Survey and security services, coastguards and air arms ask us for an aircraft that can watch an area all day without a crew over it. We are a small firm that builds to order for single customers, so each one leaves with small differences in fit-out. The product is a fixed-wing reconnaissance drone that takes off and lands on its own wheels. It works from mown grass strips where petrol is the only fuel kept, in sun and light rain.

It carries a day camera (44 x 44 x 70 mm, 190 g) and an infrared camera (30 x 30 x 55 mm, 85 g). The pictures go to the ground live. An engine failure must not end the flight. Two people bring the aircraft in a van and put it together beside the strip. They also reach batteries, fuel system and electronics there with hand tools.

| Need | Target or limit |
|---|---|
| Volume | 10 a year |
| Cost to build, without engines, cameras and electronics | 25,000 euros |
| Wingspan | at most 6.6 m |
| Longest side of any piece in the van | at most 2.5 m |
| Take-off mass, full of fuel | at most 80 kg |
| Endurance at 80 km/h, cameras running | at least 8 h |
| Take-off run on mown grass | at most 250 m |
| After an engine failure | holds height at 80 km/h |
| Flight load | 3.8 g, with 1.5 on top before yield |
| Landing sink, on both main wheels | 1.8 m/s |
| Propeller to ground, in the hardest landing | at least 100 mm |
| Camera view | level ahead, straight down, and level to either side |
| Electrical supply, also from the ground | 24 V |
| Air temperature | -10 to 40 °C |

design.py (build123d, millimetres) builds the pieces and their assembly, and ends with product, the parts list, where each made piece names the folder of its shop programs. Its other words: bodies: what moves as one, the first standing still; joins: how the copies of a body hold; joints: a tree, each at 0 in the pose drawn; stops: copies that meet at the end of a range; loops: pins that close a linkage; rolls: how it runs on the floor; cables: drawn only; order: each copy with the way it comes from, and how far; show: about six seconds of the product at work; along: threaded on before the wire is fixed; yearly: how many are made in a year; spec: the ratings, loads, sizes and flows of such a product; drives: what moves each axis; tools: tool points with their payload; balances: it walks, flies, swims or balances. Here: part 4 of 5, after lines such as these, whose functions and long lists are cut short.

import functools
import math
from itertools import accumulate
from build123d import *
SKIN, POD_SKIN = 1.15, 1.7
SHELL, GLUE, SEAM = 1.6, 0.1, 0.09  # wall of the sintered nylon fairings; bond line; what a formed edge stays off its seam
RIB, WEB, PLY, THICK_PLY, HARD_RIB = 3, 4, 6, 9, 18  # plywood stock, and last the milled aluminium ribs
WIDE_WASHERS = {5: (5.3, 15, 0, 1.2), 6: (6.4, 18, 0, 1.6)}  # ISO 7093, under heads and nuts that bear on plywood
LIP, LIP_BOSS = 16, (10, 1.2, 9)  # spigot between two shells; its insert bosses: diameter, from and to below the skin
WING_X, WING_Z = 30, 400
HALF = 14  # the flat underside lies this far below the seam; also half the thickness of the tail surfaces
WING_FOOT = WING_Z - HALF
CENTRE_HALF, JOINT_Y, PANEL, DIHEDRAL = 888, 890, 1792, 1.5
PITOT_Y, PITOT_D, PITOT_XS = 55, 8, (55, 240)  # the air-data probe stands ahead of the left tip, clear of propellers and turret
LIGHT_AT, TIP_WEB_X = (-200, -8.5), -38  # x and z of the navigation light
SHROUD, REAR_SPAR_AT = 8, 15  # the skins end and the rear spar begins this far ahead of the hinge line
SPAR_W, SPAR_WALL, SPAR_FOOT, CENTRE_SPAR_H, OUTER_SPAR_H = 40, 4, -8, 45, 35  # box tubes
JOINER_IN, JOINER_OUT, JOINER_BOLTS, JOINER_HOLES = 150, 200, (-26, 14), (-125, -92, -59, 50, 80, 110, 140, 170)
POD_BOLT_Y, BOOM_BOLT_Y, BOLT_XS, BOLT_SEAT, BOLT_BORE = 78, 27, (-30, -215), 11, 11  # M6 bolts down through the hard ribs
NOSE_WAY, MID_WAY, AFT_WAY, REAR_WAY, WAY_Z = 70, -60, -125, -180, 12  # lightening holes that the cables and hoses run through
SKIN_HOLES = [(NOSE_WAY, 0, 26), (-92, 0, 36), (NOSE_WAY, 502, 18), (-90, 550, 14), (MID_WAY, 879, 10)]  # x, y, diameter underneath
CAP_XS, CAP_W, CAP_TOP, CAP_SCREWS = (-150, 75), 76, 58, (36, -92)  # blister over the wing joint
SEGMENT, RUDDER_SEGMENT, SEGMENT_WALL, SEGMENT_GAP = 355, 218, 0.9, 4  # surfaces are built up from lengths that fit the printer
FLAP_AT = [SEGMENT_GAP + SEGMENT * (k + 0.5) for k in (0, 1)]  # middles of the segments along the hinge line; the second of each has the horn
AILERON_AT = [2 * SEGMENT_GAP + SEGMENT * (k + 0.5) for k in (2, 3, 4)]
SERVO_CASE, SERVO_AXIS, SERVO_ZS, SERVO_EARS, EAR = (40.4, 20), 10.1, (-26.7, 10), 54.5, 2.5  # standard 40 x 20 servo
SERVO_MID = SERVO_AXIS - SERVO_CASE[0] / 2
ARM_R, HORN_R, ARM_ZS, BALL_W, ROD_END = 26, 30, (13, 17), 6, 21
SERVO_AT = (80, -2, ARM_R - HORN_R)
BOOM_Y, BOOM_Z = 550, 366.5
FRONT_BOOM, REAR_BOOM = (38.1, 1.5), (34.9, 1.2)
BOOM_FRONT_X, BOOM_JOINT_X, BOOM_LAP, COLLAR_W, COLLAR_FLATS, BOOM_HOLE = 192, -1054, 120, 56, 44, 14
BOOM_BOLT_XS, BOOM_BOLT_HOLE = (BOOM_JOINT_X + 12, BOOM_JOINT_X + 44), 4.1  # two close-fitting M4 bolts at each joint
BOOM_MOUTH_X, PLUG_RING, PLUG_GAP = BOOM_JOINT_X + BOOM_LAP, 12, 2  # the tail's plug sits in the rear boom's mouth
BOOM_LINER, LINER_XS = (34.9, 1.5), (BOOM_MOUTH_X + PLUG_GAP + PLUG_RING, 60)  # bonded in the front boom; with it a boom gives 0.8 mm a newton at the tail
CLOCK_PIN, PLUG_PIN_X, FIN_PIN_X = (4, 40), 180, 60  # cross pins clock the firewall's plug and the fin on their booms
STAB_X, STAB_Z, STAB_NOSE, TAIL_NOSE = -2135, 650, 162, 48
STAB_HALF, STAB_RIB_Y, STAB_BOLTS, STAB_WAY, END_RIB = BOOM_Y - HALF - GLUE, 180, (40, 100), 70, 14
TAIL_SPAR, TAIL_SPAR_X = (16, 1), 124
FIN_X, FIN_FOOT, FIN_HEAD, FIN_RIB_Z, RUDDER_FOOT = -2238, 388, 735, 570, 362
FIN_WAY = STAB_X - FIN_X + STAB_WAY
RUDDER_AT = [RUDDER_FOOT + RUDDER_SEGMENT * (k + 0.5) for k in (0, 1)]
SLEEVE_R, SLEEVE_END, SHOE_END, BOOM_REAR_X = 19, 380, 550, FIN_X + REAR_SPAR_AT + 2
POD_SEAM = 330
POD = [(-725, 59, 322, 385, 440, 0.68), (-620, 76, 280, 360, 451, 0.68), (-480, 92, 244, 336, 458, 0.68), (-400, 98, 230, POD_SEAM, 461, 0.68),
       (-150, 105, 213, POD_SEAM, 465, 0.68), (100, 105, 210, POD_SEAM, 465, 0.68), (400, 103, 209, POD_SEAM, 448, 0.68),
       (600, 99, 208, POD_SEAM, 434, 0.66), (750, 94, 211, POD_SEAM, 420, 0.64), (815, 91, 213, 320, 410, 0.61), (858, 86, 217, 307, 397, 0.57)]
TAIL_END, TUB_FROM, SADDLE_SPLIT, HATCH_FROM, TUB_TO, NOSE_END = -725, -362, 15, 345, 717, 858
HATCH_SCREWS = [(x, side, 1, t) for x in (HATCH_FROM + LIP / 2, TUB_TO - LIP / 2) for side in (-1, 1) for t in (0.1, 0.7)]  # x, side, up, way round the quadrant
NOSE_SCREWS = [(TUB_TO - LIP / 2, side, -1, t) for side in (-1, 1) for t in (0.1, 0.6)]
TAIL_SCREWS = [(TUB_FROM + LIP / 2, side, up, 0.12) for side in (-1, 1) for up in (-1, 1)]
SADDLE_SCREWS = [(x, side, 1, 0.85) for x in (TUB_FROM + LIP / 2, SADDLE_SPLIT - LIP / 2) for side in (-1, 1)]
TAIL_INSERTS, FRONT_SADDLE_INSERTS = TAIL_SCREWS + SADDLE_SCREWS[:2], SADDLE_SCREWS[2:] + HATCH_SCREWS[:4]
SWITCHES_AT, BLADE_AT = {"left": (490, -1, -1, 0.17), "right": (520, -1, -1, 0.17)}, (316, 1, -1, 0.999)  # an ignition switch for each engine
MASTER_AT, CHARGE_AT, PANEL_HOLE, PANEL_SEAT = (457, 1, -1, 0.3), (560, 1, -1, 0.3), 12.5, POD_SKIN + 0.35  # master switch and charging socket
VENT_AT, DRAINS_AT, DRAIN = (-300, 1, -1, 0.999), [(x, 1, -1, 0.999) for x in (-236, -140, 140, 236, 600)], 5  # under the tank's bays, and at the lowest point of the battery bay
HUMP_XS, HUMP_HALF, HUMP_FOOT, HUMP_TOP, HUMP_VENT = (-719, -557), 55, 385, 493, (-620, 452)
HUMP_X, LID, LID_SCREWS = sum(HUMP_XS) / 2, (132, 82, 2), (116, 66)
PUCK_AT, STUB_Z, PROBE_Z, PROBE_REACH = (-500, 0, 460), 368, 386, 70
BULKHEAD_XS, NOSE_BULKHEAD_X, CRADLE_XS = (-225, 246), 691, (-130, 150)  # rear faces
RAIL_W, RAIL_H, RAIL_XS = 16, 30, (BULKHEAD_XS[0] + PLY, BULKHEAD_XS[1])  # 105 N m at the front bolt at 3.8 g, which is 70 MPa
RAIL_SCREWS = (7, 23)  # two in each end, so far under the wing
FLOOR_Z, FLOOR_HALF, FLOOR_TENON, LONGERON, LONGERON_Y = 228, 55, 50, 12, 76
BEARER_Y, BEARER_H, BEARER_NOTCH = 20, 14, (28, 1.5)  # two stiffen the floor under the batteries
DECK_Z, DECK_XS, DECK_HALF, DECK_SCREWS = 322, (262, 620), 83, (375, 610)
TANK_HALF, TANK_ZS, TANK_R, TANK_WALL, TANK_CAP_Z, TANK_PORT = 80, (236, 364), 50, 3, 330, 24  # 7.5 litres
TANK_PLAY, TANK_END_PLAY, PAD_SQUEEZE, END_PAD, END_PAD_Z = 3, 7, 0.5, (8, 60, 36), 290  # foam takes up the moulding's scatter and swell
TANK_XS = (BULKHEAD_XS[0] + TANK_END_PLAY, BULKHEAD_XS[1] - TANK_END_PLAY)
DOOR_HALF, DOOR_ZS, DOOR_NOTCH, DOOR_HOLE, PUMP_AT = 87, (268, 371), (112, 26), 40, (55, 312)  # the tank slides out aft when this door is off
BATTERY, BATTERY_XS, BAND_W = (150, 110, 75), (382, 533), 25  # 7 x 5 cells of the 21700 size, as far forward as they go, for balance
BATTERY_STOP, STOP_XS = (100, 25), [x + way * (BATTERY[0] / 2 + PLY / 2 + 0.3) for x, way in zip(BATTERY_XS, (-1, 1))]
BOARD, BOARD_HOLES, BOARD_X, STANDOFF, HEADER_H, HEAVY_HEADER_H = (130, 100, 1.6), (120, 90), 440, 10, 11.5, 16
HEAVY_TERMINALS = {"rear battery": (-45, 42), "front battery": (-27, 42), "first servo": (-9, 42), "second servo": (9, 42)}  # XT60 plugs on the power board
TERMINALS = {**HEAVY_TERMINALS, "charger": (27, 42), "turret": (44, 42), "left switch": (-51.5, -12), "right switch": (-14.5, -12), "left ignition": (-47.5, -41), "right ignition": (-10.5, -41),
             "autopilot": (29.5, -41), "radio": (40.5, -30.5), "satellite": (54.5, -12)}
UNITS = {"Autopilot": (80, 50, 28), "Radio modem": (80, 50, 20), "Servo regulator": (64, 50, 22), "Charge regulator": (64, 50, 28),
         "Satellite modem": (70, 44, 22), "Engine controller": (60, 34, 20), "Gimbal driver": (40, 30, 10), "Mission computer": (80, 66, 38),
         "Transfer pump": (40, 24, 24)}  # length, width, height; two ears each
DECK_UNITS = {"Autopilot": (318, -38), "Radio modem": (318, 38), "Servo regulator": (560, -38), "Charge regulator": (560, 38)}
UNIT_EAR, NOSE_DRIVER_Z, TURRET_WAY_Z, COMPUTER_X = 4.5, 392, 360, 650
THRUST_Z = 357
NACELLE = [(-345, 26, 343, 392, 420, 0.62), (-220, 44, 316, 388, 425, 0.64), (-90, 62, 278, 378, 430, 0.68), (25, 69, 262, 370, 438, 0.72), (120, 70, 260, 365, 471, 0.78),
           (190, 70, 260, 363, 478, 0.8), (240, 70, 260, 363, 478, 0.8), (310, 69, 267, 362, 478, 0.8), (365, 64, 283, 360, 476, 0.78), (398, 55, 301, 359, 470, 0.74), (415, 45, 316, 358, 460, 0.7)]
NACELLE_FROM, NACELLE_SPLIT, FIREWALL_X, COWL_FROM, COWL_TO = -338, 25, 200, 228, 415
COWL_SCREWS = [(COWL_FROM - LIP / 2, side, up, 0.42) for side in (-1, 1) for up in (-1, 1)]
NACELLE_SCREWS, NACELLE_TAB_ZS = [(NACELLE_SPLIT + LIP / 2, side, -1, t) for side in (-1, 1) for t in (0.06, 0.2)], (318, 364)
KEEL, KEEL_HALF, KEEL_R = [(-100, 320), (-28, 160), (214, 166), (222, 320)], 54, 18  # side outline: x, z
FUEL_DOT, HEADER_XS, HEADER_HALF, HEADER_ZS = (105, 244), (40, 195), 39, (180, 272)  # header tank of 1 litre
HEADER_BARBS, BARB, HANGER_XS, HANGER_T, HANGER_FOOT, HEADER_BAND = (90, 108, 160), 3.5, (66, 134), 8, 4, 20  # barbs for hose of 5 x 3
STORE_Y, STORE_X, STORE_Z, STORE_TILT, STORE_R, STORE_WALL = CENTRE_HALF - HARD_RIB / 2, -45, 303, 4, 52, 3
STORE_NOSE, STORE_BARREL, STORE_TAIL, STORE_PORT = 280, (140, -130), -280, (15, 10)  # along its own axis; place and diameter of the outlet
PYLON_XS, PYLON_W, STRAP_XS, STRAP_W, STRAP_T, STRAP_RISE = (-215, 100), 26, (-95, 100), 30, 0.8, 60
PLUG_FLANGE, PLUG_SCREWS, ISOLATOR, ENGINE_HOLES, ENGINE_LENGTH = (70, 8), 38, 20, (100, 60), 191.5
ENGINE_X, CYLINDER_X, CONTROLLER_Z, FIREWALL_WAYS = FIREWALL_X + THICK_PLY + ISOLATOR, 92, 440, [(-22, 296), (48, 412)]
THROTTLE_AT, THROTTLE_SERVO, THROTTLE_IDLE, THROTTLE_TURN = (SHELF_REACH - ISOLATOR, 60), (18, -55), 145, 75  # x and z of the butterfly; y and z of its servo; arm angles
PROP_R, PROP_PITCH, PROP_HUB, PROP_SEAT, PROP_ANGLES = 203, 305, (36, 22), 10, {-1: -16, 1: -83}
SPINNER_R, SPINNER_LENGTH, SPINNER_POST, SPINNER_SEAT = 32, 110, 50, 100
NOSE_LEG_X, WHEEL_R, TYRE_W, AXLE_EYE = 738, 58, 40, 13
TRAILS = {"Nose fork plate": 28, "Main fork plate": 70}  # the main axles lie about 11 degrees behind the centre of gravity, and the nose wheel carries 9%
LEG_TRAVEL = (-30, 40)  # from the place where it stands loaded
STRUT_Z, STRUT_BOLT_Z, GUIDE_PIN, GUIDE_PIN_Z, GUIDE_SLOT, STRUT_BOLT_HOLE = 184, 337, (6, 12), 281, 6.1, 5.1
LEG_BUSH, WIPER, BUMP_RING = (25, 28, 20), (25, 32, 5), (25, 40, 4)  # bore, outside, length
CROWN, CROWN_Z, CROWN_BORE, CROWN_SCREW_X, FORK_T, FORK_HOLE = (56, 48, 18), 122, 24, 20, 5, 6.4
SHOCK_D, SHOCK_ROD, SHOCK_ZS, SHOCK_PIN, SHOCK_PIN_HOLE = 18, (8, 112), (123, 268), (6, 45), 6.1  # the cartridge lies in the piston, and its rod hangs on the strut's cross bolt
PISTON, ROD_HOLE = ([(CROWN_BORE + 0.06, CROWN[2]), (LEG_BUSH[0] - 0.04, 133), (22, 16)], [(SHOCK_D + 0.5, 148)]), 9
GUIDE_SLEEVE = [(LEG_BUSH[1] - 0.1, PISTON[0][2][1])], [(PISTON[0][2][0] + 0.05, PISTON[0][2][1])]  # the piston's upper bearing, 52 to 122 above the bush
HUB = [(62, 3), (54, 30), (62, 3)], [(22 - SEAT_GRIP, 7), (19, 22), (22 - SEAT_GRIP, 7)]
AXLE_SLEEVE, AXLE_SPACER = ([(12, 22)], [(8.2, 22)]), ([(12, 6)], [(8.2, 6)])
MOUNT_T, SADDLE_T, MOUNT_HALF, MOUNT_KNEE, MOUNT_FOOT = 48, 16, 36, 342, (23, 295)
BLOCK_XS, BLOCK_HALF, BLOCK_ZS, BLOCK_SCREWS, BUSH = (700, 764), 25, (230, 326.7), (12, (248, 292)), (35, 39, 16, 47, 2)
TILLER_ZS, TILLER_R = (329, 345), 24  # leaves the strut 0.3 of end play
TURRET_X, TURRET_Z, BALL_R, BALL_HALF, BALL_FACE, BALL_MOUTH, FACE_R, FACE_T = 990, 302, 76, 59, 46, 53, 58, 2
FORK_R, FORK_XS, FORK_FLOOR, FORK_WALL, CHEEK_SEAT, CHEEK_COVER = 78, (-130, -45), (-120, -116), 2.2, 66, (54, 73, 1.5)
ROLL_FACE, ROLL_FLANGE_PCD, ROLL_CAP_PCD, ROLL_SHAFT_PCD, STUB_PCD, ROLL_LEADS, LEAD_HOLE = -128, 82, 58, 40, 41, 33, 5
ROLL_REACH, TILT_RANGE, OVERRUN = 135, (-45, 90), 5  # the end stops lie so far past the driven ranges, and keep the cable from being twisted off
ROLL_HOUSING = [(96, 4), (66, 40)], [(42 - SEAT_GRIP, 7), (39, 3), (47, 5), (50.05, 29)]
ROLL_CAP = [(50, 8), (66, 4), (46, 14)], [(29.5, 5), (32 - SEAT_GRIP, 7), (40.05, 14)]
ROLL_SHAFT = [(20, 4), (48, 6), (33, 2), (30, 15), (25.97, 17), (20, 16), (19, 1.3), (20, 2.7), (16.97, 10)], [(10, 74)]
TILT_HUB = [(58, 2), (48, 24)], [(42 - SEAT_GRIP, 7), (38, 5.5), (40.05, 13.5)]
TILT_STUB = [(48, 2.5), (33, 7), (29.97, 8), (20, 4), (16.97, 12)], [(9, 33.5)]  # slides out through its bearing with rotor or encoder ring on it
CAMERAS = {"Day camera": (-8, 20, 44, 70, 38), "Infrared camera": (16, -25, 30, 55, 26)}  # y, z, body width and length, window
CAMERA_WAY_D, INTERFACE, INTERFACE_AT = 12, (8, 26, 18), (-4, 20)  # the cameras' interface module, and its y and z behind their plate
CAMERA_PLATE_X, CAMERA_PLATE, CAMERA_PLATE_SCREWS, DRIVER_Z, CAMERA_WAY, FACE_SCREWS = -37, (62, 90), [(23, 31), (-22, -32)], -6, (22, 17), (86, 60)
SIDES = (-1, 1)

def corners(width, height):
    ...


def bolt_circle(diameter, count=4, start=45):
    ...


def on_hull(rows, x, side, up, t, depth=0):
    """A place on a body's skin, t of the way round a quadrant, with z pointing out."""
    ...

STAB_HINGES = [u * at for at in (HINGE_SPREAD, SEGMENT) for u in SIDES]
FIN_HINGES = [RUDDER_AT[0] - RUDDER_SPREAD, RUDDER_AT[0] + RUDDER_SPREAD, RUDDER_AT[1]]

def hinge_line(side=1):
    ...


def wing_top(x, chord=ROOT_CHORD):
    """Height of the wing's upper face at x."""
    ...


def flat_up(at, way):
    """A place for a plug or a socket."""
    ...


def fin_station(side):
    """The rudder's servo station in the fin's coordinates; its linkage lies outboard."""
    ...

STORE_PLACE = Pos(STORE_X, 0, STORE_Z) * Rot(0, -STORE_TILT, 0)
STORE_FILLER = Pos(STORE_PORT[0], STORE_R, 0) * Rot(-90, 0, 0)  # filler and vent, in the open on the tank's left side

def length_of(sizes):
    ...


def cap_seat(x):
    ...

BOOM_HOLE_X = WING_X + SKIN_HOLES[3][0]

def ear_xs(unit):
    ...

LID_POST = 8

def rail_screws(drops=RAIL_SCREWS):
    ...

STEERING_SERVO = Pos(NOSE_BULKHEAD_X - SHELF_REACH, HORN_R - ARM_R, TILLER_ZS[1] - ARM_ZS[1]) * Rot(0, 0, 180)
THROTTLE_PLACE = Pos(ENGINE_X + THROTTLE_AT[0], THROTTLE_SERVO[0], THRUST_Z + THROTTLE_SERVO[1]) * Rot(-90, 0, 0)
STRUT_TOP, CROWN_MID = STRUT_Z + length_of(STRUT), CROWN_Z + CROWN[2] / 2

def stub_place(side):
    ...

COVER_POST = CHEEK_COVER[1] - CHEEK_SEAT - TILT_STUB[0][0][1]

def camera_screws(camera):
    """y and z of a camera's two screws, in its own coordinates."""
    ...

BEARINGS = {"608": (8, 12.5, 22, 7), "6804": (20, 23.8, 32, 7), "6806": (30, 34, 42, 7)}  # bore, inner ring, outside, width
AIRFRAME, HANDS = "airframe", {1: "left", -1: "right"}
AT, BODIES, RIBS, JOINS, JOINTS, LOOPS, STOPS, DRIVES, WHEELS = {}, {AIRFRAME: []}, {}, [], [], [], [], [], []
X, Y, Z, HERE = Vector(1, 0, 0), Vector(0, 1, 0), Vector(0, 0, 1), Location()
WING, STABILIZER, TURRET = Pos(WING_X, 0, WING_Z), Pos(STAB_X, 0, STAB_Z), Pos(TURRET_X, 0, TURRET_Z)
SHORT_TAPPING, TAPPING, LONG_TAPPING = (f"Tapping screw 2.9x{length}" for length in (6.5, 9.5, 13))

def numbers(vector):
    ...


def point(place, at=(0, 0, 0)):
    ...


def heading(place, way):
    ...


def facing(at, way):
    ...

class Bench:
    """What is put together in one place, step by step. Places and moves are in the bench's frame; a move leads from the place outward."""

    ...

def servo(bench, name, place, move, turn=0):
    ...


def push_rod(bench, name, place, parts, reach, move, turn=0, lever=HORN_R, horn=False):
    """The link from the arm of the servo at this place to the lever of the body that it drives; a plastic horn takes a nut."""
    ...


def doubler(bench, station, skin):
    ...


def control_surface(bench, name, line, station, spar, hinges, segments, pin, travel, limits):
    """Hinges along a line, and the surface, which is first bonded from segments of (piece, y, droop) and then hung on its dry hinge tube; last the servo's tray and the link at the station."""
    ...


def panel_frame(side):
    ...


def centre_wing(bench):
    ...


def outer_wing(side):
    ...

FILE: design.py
def fin(side):
    hand, out, upright = HANDS[side], side * Y, Rot(90, 0, 0)
    bench = Bench(f"{hand} fin", Pos(FIN_X, side * BOOM_Y, 0))
    socket = bench.put("Fin socket")
    spar = bench.put("Fin spar", Pos(TAIL_SPAR_X, 0, 0), 50 * Z, glue=[socket])
    ribs = [bench.put(piece, Pos(0, 0, z) * upright, (STAB_Z + 30 - z) * Z, glue=[spar]) for piece, z in (("Fin rib", FIN_RIB_Z), ("Fin block", STAB_Z))]
    rear = bench.put("Fin rear spar", Pos(REAR_SPAR_AT + WEB / 2, 0, 0) * upright, -30 * X, glue=[socket, *ribs])
    outer = Bench(f"{hand} fin skin", bench.frame)
    skins = [outer.put(f"{hand.title()} fin outer skin")]
    doubler(outer, fin_station(side), skins[0])
    bench.mount(outer, 40 * out)
    JOINS.extend([skins[0], other, "glue"] for other in (socket, rear, *ribs))
    skins.append(bench.put(f"{hand.title()} fin inner skin", HERE, -40 * out, glue=[socket, rear, *ribs, *skins]))
    bench.put("Fin tip", HERE, 30 * Z, glue=skins)
    segments = [(piece, side * (z - RUDDER_AT[0]), 0) for piece, z in zip(("Lower rudder", "Upper rudder"), RUDDER_AT)]
    control_surface(bench, f"{hand} rudder", fin_station(side), fin_station(side), rear, [side * (z - RUDDER_AT[0]) for z in FIN_HINGES],
                    segments, "Short hinge tube", side * 2.1 * RUDDER_SEGMENT, (-25, 25))
    tail_boom = Bench(f"{hand} rear boom", bench.frame)
    boom = tail_boom.put("Rear boom", Pos(-FIN_X, 0, BOOM_Z), glue=[socket])
    tail_boom.put("Boom grommet", Pos(FIN_WAY, 0, BOOM_Z + REAR_BOOM[0] / 2), 20 * Z, glue=[boom])
    bench.mount(tail_boom, (SHOE_END + 10) * X)
    bench.put("Clocking pin", facing((FIN_PIN_X, -CLOCK_PIN[1] / 2, BOOM_Z), Y), 50 * out, glue=[socket, boom])
    bench.put("Fin shoe", HERE, (BOOM_MOUTH_X - FIN_X - SLEEVE_END + 10) * X, glue=[boom])
    mouth = flat_up((BOOM_MOUTH_X - FIN_X, 0, BOOM_Z), -X)
    bench.put("Harness plug", mouth, 30 * X, glue=[bench.put("Plug ring", mouth, (BOOM_LAP + 10) * X, glue=[boom])])
    return bench


def stabilizer():
    bench = Bench("stabilizer", STABILIZER)
    spar = bench.put("Stabilizer spar", Pos(TAIL_SPAR_X, 0, 0))
    ribs = [bench.put("Stabilizer rib", Pos(0, side * STAB_RIB_Y, 0), side * (STAB_HALF + 10 - STAB_RIB_Y) * Y, glue=[spar]) for side in SIDES]
    for side in SIDES:
        ribs.append(bench.put("Stabilizer end rib", Pos(0, side * (STAB_HALF - END_RIB / 2), 0) * Rot(90 - 90 * side, 0, 0), side * 30 * Y, glue=[spar]))
        bench.fasten("Insert M4", [facing((x, side * STAB_HALF, 0), side * Y) for x in STAB_BOLTS], press=ribs[-1:])
    rear = bench.put("Stabilizer rear spar", Pos(REAR_SPAR_AT + WEB / 2, 0, 0), -30 * X, glue=ribs)
    lower = bench.put("Stabilizer lower skin", HERE, -40 * Z, glue=[*ribs, rear])
    doubler(bench, HERE, lower)
    bench.put("Stabilizer upper skin", HERE, 40 * Z, glue=[*ribs, rear, lower])
    segments = [("Control segment" if k else "Elevator horn segment", k * SEGMENT, 0) for k in (0, -1, 1)]
    control_surface(bench, "elevator", HERE, HERE, rear, STAB_HINGES, segments, "Long hinge tube", 3.2 * SEGMENT, (-25, 25))
    return bench


def tail():
    bench = Bench("tail")
    bench.mount(stabilizer())
    for side in SIDES:
        bench.mount(fin(side), side * 60 * Y)
        seats = [STABILIZER * facing((x, side * (BOOM_Y + HALF), 0), side * Y) for x in STAB_BOLTS]
        bench.fasten("Washer M4", seats)
        bench.fasten("Screw M4x35", [seat * Pos(0, 0, 0.8) for seat in seats], 40)
    return bench


def leg(name, frame, on, plate):
    """A leg with its shock absorber and its wheel; the strut belongs to the body named by on."""
    fork, wheel, half = f"{name} fork", f"{name} wheel", length_of(HUB) / 2
    axle, cheek = facing((-TRAILS[plate], 0, WHEEL_R), Y), CROWN[1] / 2 + FORK_T
    hub = Bench(wheel, frame * axle, wheel)
    rim = hub.put("Wheel hub", Pos(0, 0, -half))
    hub.bearing("608", Pos(0, 0, -half), -20 * Z, rim, wheel, fork)
    hub.put("Axle sleeve", Pos(0, 0, -length_of(AXLE_SLEEVE) / 2), 40 * Z, body=fork)
    hub.bearing("608", Pos(0, 0, half - BEARINGS["608"][3]), 20 * Z, rim, wheel, fork)
    WHEELS.append([wheel, hub.put("Tyre", HERE, 50 * Z, glue=[rim])])
    for z in (-CROWN[1] / 2, half):
        hub.put("Axle spacer", Pos(0, 0, z), math.copysign(20, z) * Z, body=fork)
    bench = Bench(f"{name} leg", frame, fork)
    crown = bench.put("Fork crown", Pos(0, 0, CROWN_Z))
    piston = bench.put("Piston", Pos(0, 0, CROWN_Z), 30 * Z, press=[crown])
    cartridge = [bench.copy("Shock absorber"), bench.copy("Shock absorber rod", HERE, on)]
    bench.step(cartridge, (CROWN_Z - STRUT_TOP - 10) * Z)
    bench.put("Shock absorber pin", facing((0, -SHOCK_PIN[1] / 2, CROWN_MID), Y), 60 * Y)
    for side in SIDES:
        bench.put(plate, Pos(0, side * (cheek - FORK_T / 2), 0), side * 20 * Y)
        bench.fasten("Button screw M6x16", [facing((u * CROWN_SCREW_X, side * cheek, CROWN_MID), side * Y) for u in SIDES])
    bench.mount(hub, -90 * Z)
    bench.fasten("Screw M8x70", [axle * facing(-cheek * Z, -Z)], 80)
    bench.fasten("Lock nut M8", [axle * Pos(0, 0, cheek)])
    bumper = bench.put("Bump ring", Pos(0, 0, CROWN_Z + CROWN[2]), 220 * Z, glue=[crown])
    barrel = Bench(f"{name} strut", frame, on)
    strut = barrel.put("Strut", Pos(0, 0, STRUT_Z))
    barrel.put("Guide sleeve", Pos(0, 0, GUIDE_PIN_Z - length_of(GUIDE_SLEEVE) / 2), -120 * Z, body=fork)
    for piece, z in (("Leg bush", WIPER[2]), ("Wiper", 0)):
        barrel.put(piece, Pos(0, 0, STRUT_Z + z), -40 * Z, press=[strut])
    bench.mount(barrel, 175 * Z)
    pins = [bench.put("Guide pin", facing((0, side * (ROD_HOLE / 2 + 0.5), GUIDE_PIN_Z), side * Y), side * 30 * Y, press=[piston]) for side in SIDES]
    bench.joint(f"{name} leg", on, Pos(0, 0, GUIDE_PIN_Z), Z, "slide", fork, range=list(LEG_TRAVEL), holds_by=cartridge)
    bench.joint(wheel, fork, axle, Z)
    STOPS.extend({"joint": f"{name} leg", "at": end, "between": [stop, strut]} for end, stop in zip(LEG_TRAVEL, (pins[0], bumper)))
    return bench


def unit(bench, name, place, screw=TAPPING):
    """An electronic unit, screwed down by its ears."""
    bench.put(name, place, heading(place, 40 * Z))
    bench.fasten(screw, [place * Pos(x, 0, 2) for x in ear_xs(name)])


def across(x, z, way):
    """A place on a bulkhead, for a unit whose ears lie along y."""
    return Plane((x, 0, z), x_dir=Y, z_dir=way * X).location


def shell_inserts(bench, rows, spots, wall, shell):
    bench.fasten("Insert M3", [on_hull(rows, *spot, depth=wall + LIP_BOSS[1]) for spot in spots], press=[shell])


def shell_screws(bench, rows, spots):
    bench.fasten("Button screw M3x8", [on_hull(rows, *spot) for spot in spots])


def on_plywood(bench, piece, size, places, travel):
    """Screws or nuts, each on a wide washer."""
    bench.fasten(f"Wide washer M{size}", places, travel)
    bench.fasten(piece, [place * Pos(0, 0, WIDE_WASHERS[size][3]) for place in places], travel)


def wing_bolts(bench, ys, open_xs=()):
    """Bolts down through the hard ribs; the wells that no fairing covers are plugged against rain."""
    bench.fasten("Screw M6x35", [WING * Pos(x, y, BOLT_SEAT) for x in BOLT_XS for y in ys], 100)
    for x, y in ((x, bench.frame.position.Y + y) for x in open_xs for y in ys):
        bench.put("Well plug", bench.frame.inverse() * WING * Pos(x, y, round(wing_top(x), 1)), 20 * Z, press=[RIBS[y]])


def engine(bench, side):
    hand, base = HANDS[side], Pos(ENGINE_X, 0, THRUST_Z)
    shaft, spins, throttle = base * Rot(PROP_ANGLES[side], 0, 0) * Rot(0, 90, 0), f"{hand} propeller", f"{hand} throttle"
    reach, idle = (THROTTLE_SERVO[1] - THROTTLE_AT[1]) * Y, THROTTLE_IDLE
    wall = Bench(f"{hand} firewall", bench.frame)
    firewall = wall.put("Firewall")
    spots = [(y, THRUST_Z + z) for y, z in corners(*ENGINE_HOLES)]
    wall.fasten("Isolator", [facing((FIREWALL_X + THICK_PLY, y, z), X) for y, z in spots], 30)
    on_plywood(wall, "Lock nut M6", 6, [facing((FIREWALL_X, y, z), -X) for y, z in spots], 20)
    unit(wall, "Engine controller", across(FIREWALL_X, CONTROLLER_Z, -1))
    wall.put("Servo shelf", THROTTLE_PLACE, 30 * X, glue=[firewall])
    drive = servo(wall, throttle, THROTTLE_PLACE, 80 * Z, idle)
    bench.mount(wall, 70 * X)
    on_plywood(bench, "Screw M5x16", 5, [facing((FIREWALL_X + THICK_PLY, y, BOOM_Z + z), X) for y, z in corners(PLUG_SCREWS, PLUG_SCREWS)], 40)
    butterfly = THROTTLE_PLACE * Pos(reach) * Rot(0, 0, idle)
    parts = [bench.copy("Engine", base), bench.copy("Crankshaft", shaft, spins), bench.copy("Throttle lever", butterfly, throttle), bench.copy("Silencer", base),
             bench.copy("Alternator stator", base * Rot(0, 90, 0)), bench.copy("Alternator rotor", base * Rot(0, 90, 0), spins)]
    bench.step(parts, 80 * X)
    bench.fasten("Button screw M6x10", [facing((ENGINE_X + 4, y, z), X) for y, z in spots], 14)
    bench.joint(throttle, AIRFRAME, butterfly, -Z, range=[0, THROTTLE_TURN])
    push_rod(bench, throttle, THROTTLE_PLACE, drive, reach, 40 * Z, idle, ARM_R)
    for piece, way in (("Nacelle door", 1), ("Nacelle front", -1)):
        half = bench.put(piece, HERE, way * 110 * Y, 450 * X)
    shell_screws(bench, NACELLE, NACELLE_SCREWS)
    bench.put("Fuel dot", facing((FUEL_DOT[0], -KEEL_HALF, FUEL_DOT[1]), -Y), -20 * Y, glue=[half])
    cowl = Bench(f"{hand} cowl", bench.frame)
    shell = cowl.put("Cowl")
    shell_inserts(cowl, NACELLE, COWL_SCREWS, SHELL, shell)
    cowl.put("Heat shield", HERE, Vector(0, 35, -12), -150 * X, glue=[shell])
    bench.mount(cowl, 270 * X)
    shell_screws(bench, NACELLE, COWL_SCREWS)
    hub = shaft * Pos(0, 0, ENGINE_LENGTH)
    for piece, z in (("Spinner plate", 0), ("Propeller", PROP_SEAT), ("Washer M10", PROP_SEAT + PROP_HUB[1]), ("Lock nut M10", PROP_SEAT + PROP_HUB[1] + 2), ("Spinner", 0), ("Screw M4x60", SPINNER_SEAT)):
        bench.put(piece, hub * Pos(0, 0, z), 80 * X, body=spins)
    bench.joint(spins, AIRFRAME, hub, Z)
    DRIVES.append({"joint": spins, "by": parts[:2], "rated": 2.7, "peak": 3, "speed": 8500 * 6})


def nacelle(aircraft, side, skin):
    """Boom, main leg, header tank, engine and their fairings, under and ahead of the wing."""
    hand, frame = HANDS[side], Pos(0, side * BOOM_Y, 0)
    boom, bench = Bench(f"{hand} boom", frame), Bench(f"{hand} nacelle", frame)
    bench.steps = aircraft.steps  # built on the wing itself
    pipe = boom.put("Front boom", Pos(0, 0, BOOM_Z))
    boom.put("Boom liner", Pos(0, 0, BOOM_Z), (BOOM_FRONT_X - LINER_XS[0] + 10) * X, glue=[pipe])
    boom.put("Boom grommet", Pos(BOOM_HOLE_X, 0, BOOM_Z + FRONT_BOOM[0] / 2), 20 * Z, glue=[pipe])
    for piece, x in zip(("Gear mount", "Boom saddle"), BOLT_XS):
        boom.put(piece, Pos(WING_X + x, 0, 0), -60 * Z, glue=[pipe])
    hangers = [boom.put("Header hanger", Pos(x, 0, 0), (BOOM_FRONT_X + 30 - x) * X, glue=[pipe]) for x in HANGER_XS]
    mouth = flat_up((BOOM_MOUTH_X + PLUG_GAP, 0, BOOM_Z), -X)
    ring = boom.put("Socket ring", mouth * Pos(0, 0, -PLUG_RING), -(BOOM_LAP + 30) * X, glue=[pipe])
    boom.put("Harness socket", mouth, -(BOOM_LAP + 30) * X, glue=[ring])
    boom.put("Boom collar", Pos(BOOM_JOINT_X + COLLAR_W / 2, 0, BOOM_Z), -(COLLAR_W + 10) * X, glue=[pipe])
    bench.mount(boom, -100 * Z)
    wing_bolts(bench, (-BOOM_BOLT_Y, BOOM_BOLT_Y), BOLT_XS)
    fairing = Bench(f"{hand} nacelle tail", frame)
    shell_inserts(fairing, NACELLE, NACELLE_SCREWS, SHELL, fairing.put("Nacelle tail", glue=[skin]))
    bench.mount(fairing, -120 * Z)
    bench.mount(leg(hand, frame, AIRFRAME, "Main fork plate"), -200 * Z)
    bench.fasten("Screw M5x50", [facing((MOUNT_T / 2, 0, STRUT_BOLT_Z), X)], 55)
    tank = bench.put("Header tank", HERE, 100 * Y)
    for x, hanger in zip(HANGER_XS, hangers):
        bench.thread("Header strap", Pos(x, 0, 0), tie=[tank, hanger])
    plug = bench.put("Boom plug", flat_up((FIREWALL_X, 0, BOOM_Z), -X), 60 * X, glue=[pipe])
    bench.put("Clocking pin", facing((PLUG_PIN_X, -CLOCK_PIN[1] / 2, BOOM_Z), Y), 50 * Y, glue=[pipe, plug])
    engine(bench, side)


def turret(bench, shell):
    roll, tilt, axis = "turret roll", "turret tilt", TURRET * facing(ROLL_FACE * X, -X)
    drive = Bench("roll drive", axis)
    housing, end = drive.put("Roll housing"), length_of(ROLL_HOUSING)
    inner = drive.bearing("6806", HERE, -20 * Z, housing, AIRFRAME, roll)
    stack = sum(length for _, length in ROLL_HOUSING[1][:3])
    motor = [drive.put("Roll stator", Pos(0, 0, stack), 50 * Z, glue=[housing])]
    shaft = drive.put("Roll shaft", Pos(0, 0, -sum(length for _, length in ROLL_SHAFT[0][:3])), -80 * Z, body=roll, press=[inner])
    motor.append(drive.put("Roll rotor", Pos(0, 0, stack), 60 * Z, body=roll, glue=[shaft]))
    lid = Bench("roll cap", axis * Pos(0, 0, end - ROLL_CAP[0][0][1]))
    cap = lid.put("Roll cap")
    JOINS.append([lid.bearing("6804", Pos(0, 0, ROLL_CAP[1][0][1]), 30 * Z, cap, AIRFRAME, roll), shaft, "press"])
    drive.mount(lid, 40 * Z)
    drive.fasten("Screw M3x10", [Pos(x, y, end + 4) for x, y in bolt_circle(ROLL_CAP_PCD)])
    drive.put("Circlip", Pos(0, 0, end + 4), 30 * Z, body=roll, snap=[shaft])
    drive.put("Encoder ring", Pos(0, 0, end + 8), 30 * Z, body=roll, glue=[shaft])
    drive.put("Encoder reader", Pos(0, 0, end + 8), 30 * Z, glue=[cap])
    bench.fasten("Insert M4", [axis * facing((x, y, ROLL_HOUSING[0][0][1]), -Z) for x, y in bolt_circle(ROLL_FLANGE_PCD)], press=[shell])
    bench.mount(drive, 80 * X)
    bench.fasten("Screw M4x10", [axis * facing((x, y, 0), -Z) for x, y in bolt_circle(ROLL_FLANGE_PCD)])
    fork = bench.put("Turret fork", TURRET, 40 * X, body=roll)
    bench.fasten("Screw M4x10", [TURRET * facing((FORK_FLOOR[1], y, z), X) for y, z in bolt_circle(ROLL_SHAFT_PCD)], body=roll)
    bench.joint(roll, AIRFRAME, axis, -Z, range=[-ROLL_REACH, ROLL_REACH])
    DRIVES.append({"joint": roll, "by": motor, "rated": 0.42, "peak": 1.2, "speed": 120})

    ball, seat = Bench("camera ball", TURRET, tilt), sum(length for _, length in TILT_HUB[1][:2])
    globe, hubs, rings, fixed = ball.put("Camera ball"), {side: Pos(0, side * BALL_HALF, 0) * Rot(side * 90, 0, 0) for side in SIDES}, {}, {}
    ball.fasten("Insert M3", [facing((x, y, z), X) for x, spots in ((BALL_FACE, corners(*FACE_SCREWS)), (CAMERA_PLATE_X, CAMERA_PLATE_SCREWS)) for y, z in spots], 100, press=[globe])
    for side in SIDES:
        part = Bench(f"{HANDS[side]} tilt hub", TURRET * hubs[side], tilt)
        hub = part.put("Tilt hub", glue=[globe])
        rings[side] = part.bearing("6806", HERE, -20 * Z, hub, tilt, roll)
        fixed[side] = part.put("Tilt stator" if side > 0 else "Encoder reader", Pos(0, 0, seat - 0.5 * (side < 0)), 30 * Z, glue=[hub])
        ball.mount(part, side * 40 * Y)
    bench.mount(ball, 170 * X)
    for side in SIDES:
        screws = [stub_place(side) * facing((x, y, 0), -Z) for x, y in bolt_circle(STUB_PCD, 3, 0)]
        bench.fasten("Insert M3", [TURRET * screw * Pos(0, 0, -TILT_STUB[0][0][1]) for screw in screws], body=roll, press=[fork])
        part = Bench(f"{HANDS[side]} tilt stub", TURRET, roll)
        stub = part.put("Tilt stub", stub_place(side), glue=[rings[side]])
        turning = part.put("Tilt rotor" if side > 0 else "Encoder ring", hubs[side] * Pos(0, 0, seat - 0.5), -side * 30 * Y, glue=[stub])
        bench.mount(part, side * 50 * Y)
        bench.put("Cheek cover", TURRET * stub_place(side), side * 20 * Y, body=roll)
        bench.fasten("Button screw M3x12", [TURRET * screw * Pos(0, 0, COVER_POST + CHEEK_COVER[2]) for screw in screws], body=roll)
    bench.joint(tilt, roll, TURRET, Y, range=list(TILT_RANGE))
    DRIVES.append({"joint": tilt, "by": [fixed[1], turning], "rated": 0.12, "peak": 0.36, "speed": 120})

    cameras, face = Bench("cameras", TURRET, tilt), Bench("face", TURRET, tilt)
    carrier = cameras.put("Camera plate", Pos(CAMERA_PLATE_X, 0, 0))
    cameras.put("Cable bush", facing((CAMERA_PLATE_X, *CAMERA_WAY), -X), -20 * X, press=[carrier])
    cameras.put("Camera interface", Pos(CAMERA_PLATE_X, *INTERFACE_AT), -20 * X, glue=[carrier])
    plate = face.put("Face plate", Pos(BALL_FACE, 0, 0))
    for name, (y, z, *_) in CAMERAS.items():
        cameras.put(name, Pos(CAMERA_PLATE_X + FACE_T, y, z), 20 * X)
        cameras.fasten("Button screw M3x6", [facing((CAMERA_PLATE_X, y + u, z + v), -X) for u, v in camera_screws(name)])
        face.put(name.replace("camera", "window"), facing((BALL_FACE, y, z), X), 20 * X, glue=[plate])
    unit(cameras, "Gimbal driver", across(CAMERA_PLATE_X, DRIVER_Z, -1), SHORT_TAPPING)
    bench.mount(cameras, 130 * X)
    bench.fasten("Button screw M3x6", [TURRET * facing((CAMERA_PLATE_X + FACE_T, y, z), X) for y, z in CAMERA_PLATE_SCREWS], 100, tilt)
    bench.mount(face, 40 * X)
    bench.fasten("Button screw M3x6", [TURRET * facing((BALL_FACE + FACE_T, y, z), X) for y, z in corners(*FACE_SCREWS)], body=tilt)


def nose():
    bench = Bench("nose")
    shell = bench.put("Nose cap")
    shell_inserts(bench, POD, NOSE_SCREWS + [spot for spot in HATCH_SCREWS if spot[0] > HATCH_FROM + LIP], POD_SKIN, shell)
    turret(bench, shell)
    bench.put("Temperature probe", facing((NOSE_END, 0, PROBE_Z), X), 240 * X, glue=[shell])
    return bench


def tail_cone():
    bench, lid = Bench("tail cone"), Bench("hump lid", Pos(HUMP_X, 0, HUMP_TOP))
    shell = bench.put("Tail cone")
    shell_inserts(bench, POD, TAIL_INSERTS, POD_SKIN, shell)
    for piece, place, wall in (("GNSS antenna", Pos(PUCK_AT), 7), ("Stub antenna", facing((TAIL_END, 0, STUB_Z), -X), 2)):
        bench.put(piece, place, heading(place, 30 * Z))
        bench.put("Thin nut M6", place * facing(-wall * Z, -Z), heading(place, -50 * Z), 400 * X + (POD_SEAM - place.position.Z + 40) * Z)
    bench.fasten("Insert M3", [lid.frame * Pos(x, y, 0) for x, y in corners(*LID_SCREWS)], press=[shell])
    lid.put("Hump lid")
    unit(lid, "Satellite modem", Pos(0, 0, -LID_POST) * Rot(180, 0, 0))
    bench.mount(lid, 50 * Z)
    bench.fasten("Button screw M3x6", [lid.frame * Pos(x, y, LID[2]) for x, y in corners(*LID_SCREWS)])
    return bench


def on_rails(bench, piece, x, way, drops):
    seats = [facing((x, y, z), way * X) for y, z in rail_screws(drops)]
    bench.fasten("Washer M6", seats)
    bench.fasten(piece, [seat * Pos(0, 0, 1.6) for seat in seats], 30)


def in_tub(bench, piece, spot, nut, depth=0):
    """A fitting in the tub's skin: one that seats at a depth comes from inside, and its nut goes on the other side."""
    place, way = on_hull(POD, *spot, depth=depth), -1 if depth else 1
    bench.put(piece, place, heading(place, way * 30 * Z), *[150 * Z] * (way < 0))
    seat = on_hull(POD, *spot, depth=0 if depth else POD_SKIN + GLUE) * Rot(90 + 90 * way, 0, 0)
    bench.put(nut, seat, heading(seat, 150 * Z))


def pump_place(side):
    return Plane((BULKHEAD_XS[0] - PLY, side * PUMP_AT[0], PUMP_AT[1]), x_dir=Z, z_dir=-X).location


def pod():
    """The frame with batteries and avionics is bonded into the tub; then the tank slides in from behind."""
    bench, frame = Bench("pod"), Bench("pod frame")
    formers = [frame.put(piece, HERE, 30 * X) for piece in ("Rear cradle", "Front cradle")]
    for x, hoop in zip(CRADLE_XS, formers):
        frame.put("Hoop pad", Pos(x, 0, sum(TANK_ZS) / 2), 20 * X, glue=[hoop])
    for side in SIDES:
        frame.put("Wing rail", Pos(0, side * POD_BOLT_Y, WING_FOOT), 40 * Z, glue=formers[:2])
    for piece, x, way, drops in zip(("Rear bulkhead", "Front bulkhead"), RAIL_XS, SIDES, (RAIL_SCREWS[:1], RAIL_SCREWS)):
        formers.append(frame.put(piece, HERE, way * 30 * X))
        on_rails(frame, "Screw M6x20", x + way * PLY, way, drops)
    frame.put("End pad", Pos(BULKHEAD_XS[1], 0, END_PAD_Z) * Rot(0, 0, 180), -20 * X, glue=formers[-1:])
    stays = [frame.put("Battery floor", Pos(0, 0, FLOOR_Z), 30 * X, glue=formers[-1:]),
             *(frame.put("Longeron", Pos(0, side * LONGERON_Y, DECK_Z - LONGERON / 2) * Rot(90 - side * 90, 0, 0), 30 * X, glue=formers[-1:]) for side in SIDES)]
    for side in SIDES:
        frame.put("Floor bearer", Pos(0, side * BEARER_Y, FLOOR_Z - GLUE), -30 * Z, glue=[stays[0], formers[-1]])
    frame.fasten("Battery stop", [Pos(x, 0, FLOOR_Z + PLY) for x in STOP_XS], glue=stays[:1])
    unit(frame, "Mission computer", Pos(COMPUTER_X, 0, FLOOR_Z + PLY) * Rot(0, 0, 90))
    wall = Bench("nose bulkhead")
    formers.append(wall.put("Nose bulkhead"))
    block = wall.put("Steering block", HERE, 30 * X)
    on_plywood(wall, "Screw M5x20", 5, [facing((NOSE_BULKHEAD_X, side * BLOCK_SCREWS[0], z), -X) for side in SIDES for z in BLOCK_SCREWS[1]], 22)
    wall.fasten("Flanged bush", [facing((NOSE_LEG_X, 0, z), way * Z) for z, way in zip(BLOCK_ZS, SIDES)], 30, press=[block])
    wall.put("Servo shelf", STEERING_SERVO, -30 * X, glue=formers[-1:])
    drive = servo(wall, "steering", STEERING_SERVO, 50 * Z)
    unit(wall, "Gimbal driver", across(NOSE_BULKHEAD_X, NOSE_DRIVER_Z, -1))
    frame.mount(wall, 120 * X)
    JOINS.extend([formers[-1], stay, "glue"] for stay in stays)
    for x in BATTERY_XS:
        battery = frame.put("Battery", Pos(x, 0, FLOOR_Z + PLY), 200 * Z)
        frame.thread("Battery strap", Pos(x, 0, FLOOR_Z + PLY), tie=[battery, stays[0]])
    deck = Bench("deck", Pos(0, 0, DECK_Z + PLY))
    deck.put("Avionics deck", Pos(0, 0, -PLY))
    posts = [Pos(BOARD_X + x, y, 0) for x, y in corners(*BOARD_HOLES)]
    deck.fasten("Standoff", posts)
    deck.fasten("Screw M3x10", [post * facing(-PLY * Z, -Z) for post in posts])
    deck.put("Power board", Pos(BOARD_X, 0, STANDOFF), 30 * Z)
    deck.fasten("Button screw M3x6", [post * Pos(0, 0, STANDOFF + BOARD[2]) for post in posts])
    for name, (x, y) in DECK_UNITS.items():
        unit(deck, name, Pos(x, y, 0))
    frame.mount(deck, 150 * Z)
    frame.fasten(LONG_TAPPING, [Pos(x, side * LONGERON_Y, DECK_Z + PLY) for x in DECK_SCREWS for side in SIDES])
    tub = bench.put("Pod tub")
    for spot in SWITCHES_AT.values():
        in_tub(bench, "Ignition switch", spot, "Thin nut M6", POD_SKIN + GLUE)
    for piece, spot in (("Master switch", MASTER_AT), ("Charging socket", CHARGE_AT)):
        in_tub(bench, piece, spot, "Panel nut", PANEL_SEAT)
    in_tub(bench, "Blade antenna", BLADE_AT, "Thin nut M6")
    bench.mount(frame, 350 * Z)
    JOINS.extend([tub, member, "glue"] for member in formers + stays[1:])
    for side, hand in HANDS.items():
        bench.put(f"{hand.title()} wing seat", HERE, side * 30 * Y, glue=[tub, *formers[:3]])
    tank, door = Bench("main tank"), Bench("tank door")
    tank.put("Tank stopper", facing((TANK_XS[0], 0, TANK_CAP_Z), -X), -30 * X, press=[tank.put("Main tank")])
    bench.mount(tank, (TUB_FROM - TANK_XS[1] - 10) * X)
    door.put("End pad", Pos(BULKHEAD_XS[0], 0, END_PAD_Z), 20 * X, glue=[door.put("Tank door")])
    for side in SIDES:
        unit(door, "Transfer pump", pump_place(side))
    bench.mount(door, -160 * X)
    on_rails(bench, "Screw M6x25", BULKHEAD_XS[0] - PLY, -1, RAIL_SCREWS[1:])
    in_tub(bench, "Vent nipple", VENT_AT, "Thin nut M6")
    bench.mount(leg("nose", Pos(NOSE_LEG_X, 0, 0), "steering", "Nose fork plate"), -170 * Z)
    bench.put("Tiller", Pos(NOSE_LEG_X, 0, 0), 30 * Z, body="steering")
    bench.fasten("Screw M5x50", [facing((NOSE_LEG_X + TILLER_R, 0, STRUT_BOLT_Z), X)], 55, "steering")
    bench.joint("steering", AIRFRAME, Pos(NOSE_LEG_X, 0, sum(BLOCK_ZS) / 2), Z, range=[-30, 30])
    push_rod(bench, "steering", STEERING_SERVO, drive, (STEERING_SERVO.position.X - NOSE_LEG_X) * X, -130 * X)
    return bench


def drop_tank(side):
    bench = Bench(f"{HANDS[side]} drop tank", Pos(0, side * STORE_Y, 0))
    tank = bench.put("Drop tank", STORE_PLACE)
    bench.put("Tank outlet", STORE_PLACE * Pos(STORE_PORT[0], 0, STORE_R), heading(STORE_PLACE, 20 * Z), press=[tank])
    bench.put("Tank filler", STORE_PLACE * STORE_FILLER, 20 * Y, press=[tank])
    pylon = bench.put("Pylon", HERE, 60 * Z)
    bench.fasten("Insert M6", [Pos(WING_X + x, 0, WING_FOOT) for x in BOLT_XS], press=[pylon])
    for x in STRAP_XS:
        bench.thread("Tank strap", STORE_PLACE * Pos(x, 0, 0), clamp=[tank, pylon])
    return bench


def aircraft():
    bench = Bench("aircraft")
    lower_skin = centre_wing(bench)
    bench.mount(pod(), -270 * Z)
    wing_bolts(bench, (-POD_BOLT_Y, POD_BOLT_Y), BOLT_XS[:1])
    bench.mount(tail_cone(), -40 * X)
    shell_screws(bench, POD, TAIL_SCREWS)
    bench.put("Rear saddle", HERE, 100 * Z)
    shell_screws(bench, POD, SADDLE_SCREWS)
    bench.mount(nose(), 80 * X)
    shell_screws(bench, POD, NOSE_SCREWS)
    bench.put("Hatch", HERE, 130 * Z)
    shell_screws(bench, POD, HATCH_SCREWS)
    for side in SIDES:
        nacelle(bench, side, lower_skin)
    bench.mount(tail(), -(BOOM_LAP + 20) * X)
    for piece, way, travel in (("Screw M4x50", 1, 60), ("Lock nut M4", -1, 20)):
        bench.fasten(piece, [facing((x, side * BOOM_Y, BOOM_Z + way * COLLAR_FLATS / 2), way * Z) for x in BOOM_BOLT_XS for side in SIDES], travel)
    for side in SIDES:
        bench.mount(drop_tank(side), -60 * Z)
        wing_bolts(bench, [side * STORE_Y], BOLT_XS[1:])
        bench.mount(outer_wing(side), side * (JOINER_IN + 20) * Y)
        bench.fasten("Screw M5x20", [WING * Pos(0, side * (JOINT_Y + JOINER_BOLTS[0]), SPAR_FOOT + CENTRE_SPAR_H)], 40)
        bench.put("Joint blister", WING * Pos(0, side * STORE_Y, 0), 40 * Z)
        bench.fasten(LONG_TAPPING, [WING * Pos(x, side * STORE_Y, cap_seat(x)) for x in CAP_SCREWS], 40)
    return bench.steps


ORDER = aircraft()


# ================================================================ harness and hoses
def cable(diameter, *corners, finish="black rubber"):
    """A cable through its corners, each rounded to a bend; a corner is a point of the airframe or (body, point)."""
    bodies, points = zip(*((corner[0], Vector(corner[1])) if isinstance(tuple(corner)[0], str) else (AIRFRAME, Vector(corner)) for corner in corners))
    runs = [b - a for a, b in zip(points, points[1:])]
    through = [(bodies[0], points[0], runs[0])]
    for body, at, before, after in zip(bodies[1:], points[1:], runs, runs[1:]):
        reach = min(max(4 * diameter * math.tan(math.radians(before.get_angle(after)) / 2), 4), 0.49 * before.length, 0.49 * after.length)
        through += [(body, at - before.normalized() * reach, before), (body, at + after.normalized() * reach, after)]
    through.append((bodies[-1], points[-1], runs[-1]))
    return {"d": diameter, "finish": finish, "through": [[body, numbers(at), numbers(way.normalized())] for body, at, way in through]}


def rising(foot, z):
    """A cable's end on a socket that faces up, and its first corner."""
    return [foot, (foot[0], foot[1], z)]


def socket(name, number, y, z):
    """One of the three sockets on a unit on the deck."""
    (x, middle), (length, _, height) = DECK_UNITS[name], UNITS[name]
    return rising((x + number * length / 4, middle + y, DECK_Z + PLY + height - 2), z)

def terminal(name, z, shift=0):
    x, y = TERMINALS[name]
    return rising((BOARD_X + x, y + shift, DECK_Z + PLY + STANDOFF + BOARD[2] + (HEAVY_HEADER_H if name in HEAVY_TERMINALS else HEADER_H)), z)


def stopper(y, z, x):
    """A hose's end on the main tank's stopper, and its first corner."""
    return [(TANK_XS[0] - 16, y, TANK_CAP_Z + z), (x, y, TANK_CAP_Z + z)]


def pump(side, number, x):
    foot = point(pump_place(side), (number * UNITS["Transfer pump"][0] / 4, 0, UNITS["Transfer pump"][2] - 2))
    return [foot, (x, foot.Y, foot.Z)]


def aft(y):
    """Over the main tank, above the leads that go into the wing."""
    return [(BULKHEAD_XS[1] - 12, y, 402), (CRADLE_XS[1] + 35, y, 383), (BULKHEAD_XS[0] - 25, y, 383)]


def side_harness(side):
    hand, wing_way, panel, boom = HANDS[side], WING_Z + WAY_Z, panel_frame(side), side * BOOM_Y
    nose_x, mid_x, aft_x, hole_x = (WING_X + x for x in (NOSE_WAY, MID_WAY, AFT_WAY, SKIN_HOLES[1][0]))
    lane = lambda y, x: [(BULKHEAD_XS[1] - 12, side * y, 396), (CRADLE_XS[1] + 25, side * y, 378), (x, side * y, 378)]
    in_panel = lambda x, y, z=WAY_Z: point(panel, (x, side * y, z))
    flap, aileron = (panel * hinge_line(side) * Pos(0, side * at[1], 0) for at in (FLAP_AT, AILERON_AT))
    to_servo = lambda station: [point(station, (SERVO_AT[0] + SERVO_MID + 8, -side * 75, 11)), point(station, (SERVO_AT[0] + SERVO_MID, -side * 30, 11)), point(station, (SERVO_AT[0] + SERVO_MID, 12, 7))]
    down = lambda x, y, z: [(nose_x + x, side * 470, wing_way + z), (nose_x + x, side * SKIN_HOLES[2][1] + y, wing_way + z), (nose_x + x, side * SKIN_HOLES[2][1] + y, 356)]
    controller = lambda y: [(FIREWALL_X - 42, boom + y, CONTROLLER_Z + 12), (FIREWALL_X - 18, boom + y, CONTROLLER_Z + 6)]
    (low_y, low_z), (high_y, high_z) = FIREWALL_WAYS
    way_x, fin_at = FIN_X + FIN_WAY, Pos(FIN_X, boom, 0) * fin_station(side)
    tail_run = lambda y, z: [*lane(40 + y, hole_x + 60), (hole_x + 12, side * (9 + y), 378), (hole_x + 12, side * (9 + y), wing_way + z), (mid_x, side * 55, wing_way + z), (mid_x, boom + y, wing_way + z),
                             (BOOM_HOLE_X, boom + y, wing_way), (BOOM_HOLE_X, boom + y, BOOM_Z), (BOOM_MOUTH_X + 20, boom + y, BOOM_Z)]
    past_bolts = lambda y: [(x, boom + spread * y, BOOM_Z) for x, spread in ((BOOM_MOUTH_X - PLUG_RING, 1), (BOOM_BOLT_XS[1] + 25, 3), (BOOM_BOLT_XS[0] - 25, 3), (BOOM_JOINT_X - 70, 1), (way_x, 1))]
    port = point(Pos(0, side * STORE_Y, 0) * STORE_PLACE, (STORE_PORT[0], 0, STORE_R + 14))
    fill, feed, draw = (functools.partial(rising, (x, boom, HEADER_ZS[1] + 10)) for x in HEADER_BARBS)
    cables = [
        cable(6, *socket("Autopilot", 0, side * 10, 396), *lane(31, hole_x + 45), (hole_x - 6, side * 8, 378), (hole_x - 6, side * 8, wing_way), (aft_x, side * 55, wing_way), (aft_x, side * (CENTRE_HALF - HARD_RIB - 4), wing_way)),
        cable(3.5, in_panel(AFT_WAY, 12), in_panel(AFT_WAY, 340), *to_servo(flap)),
        cable(3.5, in_panel(AFT_WAY + 5, 12), in_panel(AFT_WAY + 5, 640, 10), in_panel(AFT_WAY + 5, 1180, 6), *to_servo(aileron)[1:]),
        cable(2, in_panel(AFT_WAY - 4, 12), in_panel(AFT_WAY - 4, 60), in_panel(MID_WAY, 270), in_panel(MID_WAY, PANEL - 300, 8), in_panel(MID_WAY, PANEL + 20, 6),
              in_panel(LIGHT_AT[0] + 38, PANEL + 220, LIGHT_AT[1] + 2.5), in_panel(LIGHT_AT[0], PANEL + 286, LIGHT_AT[1]), in_panel(LIGHT_AT[0], PANEL + 290, LIGHT_AT[1])),
        cable(3.5, *socket("Autopilot", -1, side * 10, 396), *tail_run(-2, -4)),
        cable(3.5, *past_bolts(-2), (way_x, boom - 2, FIN_FOOT + 40), point(fin_at, (TAIL_SPAR_X + 20, 8, 10.4)), point(fin_at, (TAIL_SPAR_X - 30, 16, 10.4)), point(fin_at, (SERVO_AT[0], 16, 6))),
        cable(5, *socket("Autopilot", 1, side * 10, 404), *lane(23, nose_x + 40), (nose_x + 4, side * 6, 378), (nose_x + 4, side * 6, wing_way + 4), *down(4, 0, 4),
              (180, side * SKIN_HOLES[2][1], 356), (180, side * SKIN_HOLES[2][1], 418), (150, boom - side * 35, CONTROLLER_Z + 14), *controller(-side * 15)),
        cable(3, *terminal(f"{hand} ignition", 410), *lane(47, nose_x + 30), (nose_x - 4, side * 8, 378), (nose_x - 4, side * 8, wing_way + 6), *down(-1, side * 5, 7),
              (174, side * (SKIN_HOLES[2][1] + 5), 356), (174, side * (SKIN_HOLES[2][1] + 5), 420), (140, boom - side * 20, CONTROLLER_Z + 18), *controller(0)),
        cable(4, *socket("Charge regulator", side, 0, 416), (BULKHEAD_XS[1] + 30, side * 16, 416), (CRADLE_XS[1] + 35, side * 27, 384), (nose_x + 30, side * 27, 383), (nose_x - 5, side * 3, 380), (nose_x - 5, side * 3, wing_way - 2),
              *down(-2, -side * 4, -2), (186, side * (SKIN_HOLES[2][1] + 10), 350), (180, boom + high_y * (side < 0) - high_y * (side > 0), 400), (176, boom + high_y, high_z + 4), (FIREWALL_X + 24, boom + high_y, high_z + 4),
              (ENGINE_X + 140, boom + 42, THRUST_Z + 30), (ENGINE_X + 140, boom + 22, THRUST_Z + 10), (ENGINE_X + 156, boom + 18, THRUST_Z + 8)),
        cable(5, *controller(15)[::-1], (FIREWALL_X - 42, boom + high_y, CONTROLLER_Z), (FIREWALL_X - 20, boom + high_y - 3, high_z - 3), (FIREWALL_X + 30, boom + high_y - 3, high_z - 3),
              (ENGINE_X + 10, boom + 20, THRUST_Z + 106), (ENGINE_X + CYLINDER_X - 46, boom, THRUST_Z + 102), finish="red rubber"),
        cable(3, *controller(8)[::-1], (FIREWALL_X - 42, boom + 40, CONTROLLER_Z), (FIREWALL_X - 22, boom + 40, 420), (FIREWALL_X - 22, boom + 40, 330), (FIREWALL_X - 30, boom + low_y + 4, low_z),
              (FIREWALL_X + 34, boom + low_y + 4, low_z), point(Pos(0, boom, 0) * THROTTLE_PLACE, (SERVO_MID, 0, SERVO_ZS[0]))),
        cable(5, *stopper(side * 8, 3, -270), (-270, side * 9, 377), (CRADLE_XS[0] + 15, side * 9, 377), (CRADLE_XS[0] + 45, side * 9, 368), (nose_x - 3, side * 8, 368), (nose_x - 3, side * 8, wing_way - 5),
              *down(-4, 0, -6), (HEADER_BARBS[1], boom - side * 20, 325), *feed(305)[::-1], finish="yellow rubber"),
        cable(5, *draw(low_z + 8), (FIREWALL_X - 20, boom + low_y - 3, low_z), (FIREWALL_X + 19, boom + low_y - 3, low_z), (FIREWALL_X + 19, boom - 32, THRUST_Z), (FIREWALL_X + 19, boom - 42, THRUST_Z + THROTTLE_AT[1]),
              (ENGINE_X + 14, boom - 42, THRUST_Z + THROTTLE_AT[1]), (ENGINE_X + 14, boom - 24, THRUST_Z + THROTTLE_AT[1]), finish="yellow rubber"),
        cable(5, port, (mid_x, side * STORE_Y, WING_FOOT - 4), (mid_x, side * STORE_Y, wing_way), (mid_x + 8, side * (STORE_Y - 80), wing_way), (mid_x + 8, side * 55, wing_way),
              (hole_x + 3, side * 13, wing_way), (hole_x + 3, side * 13, 377), (CRADLE_XS[0] + 20, side * 20, 377), (-250, side * 20, 377), (-290, side * 40, 372), *pump(side, 1, -290)[::-1], finish="yellow rubber"),
        cable(5, *pump(side, -1, -285), *stopper(side * 5, -6, -285)[::-1], finish="yellow rubber"),
        cable(2.5, *socket("Autopilot", 0, side * 5, 402), *aft(side * 48), (-275, side * 66, 360), *pump(side, 0, -275)[::-1]),
        cable(5, *rising((FUEL_DOT[0], boom - KEEL_HALF + 8, FUEL_DOT[1] + 3), 310), *fill(310)[::-1], finish="yellow rubber"),
    ]
    if side > 0:
        cables += [cable(3.5, *socket("Autopilot", -1, 0, 390), *tail_run(2, 4)), cable(3.5, *past_bolts(2), (way_x, boom + 2, STAB_Z), (way_x, SERVO_AT[1] - SERVO_ZS[0], STAB_Z)),
                   cable(3, in_panel(AFT_WAY - 4, 12, WAY_Z + 4), in_panel(AFT_WAY - 4, 60, WAY_Z + 4), in_panel(MID_WAY + 5, 270), in_panel(MID_WAY + 5, PANEL - 300, 8), in_panel(MID_WAY + 5, PANEL + 15, 6),
                         in_panel(MID_WAY + 2, PANEL + PITOT_Y, 0), in_panel(PITOT_XS[0], PANEL + PITOT_Y, 0))]
    return cables
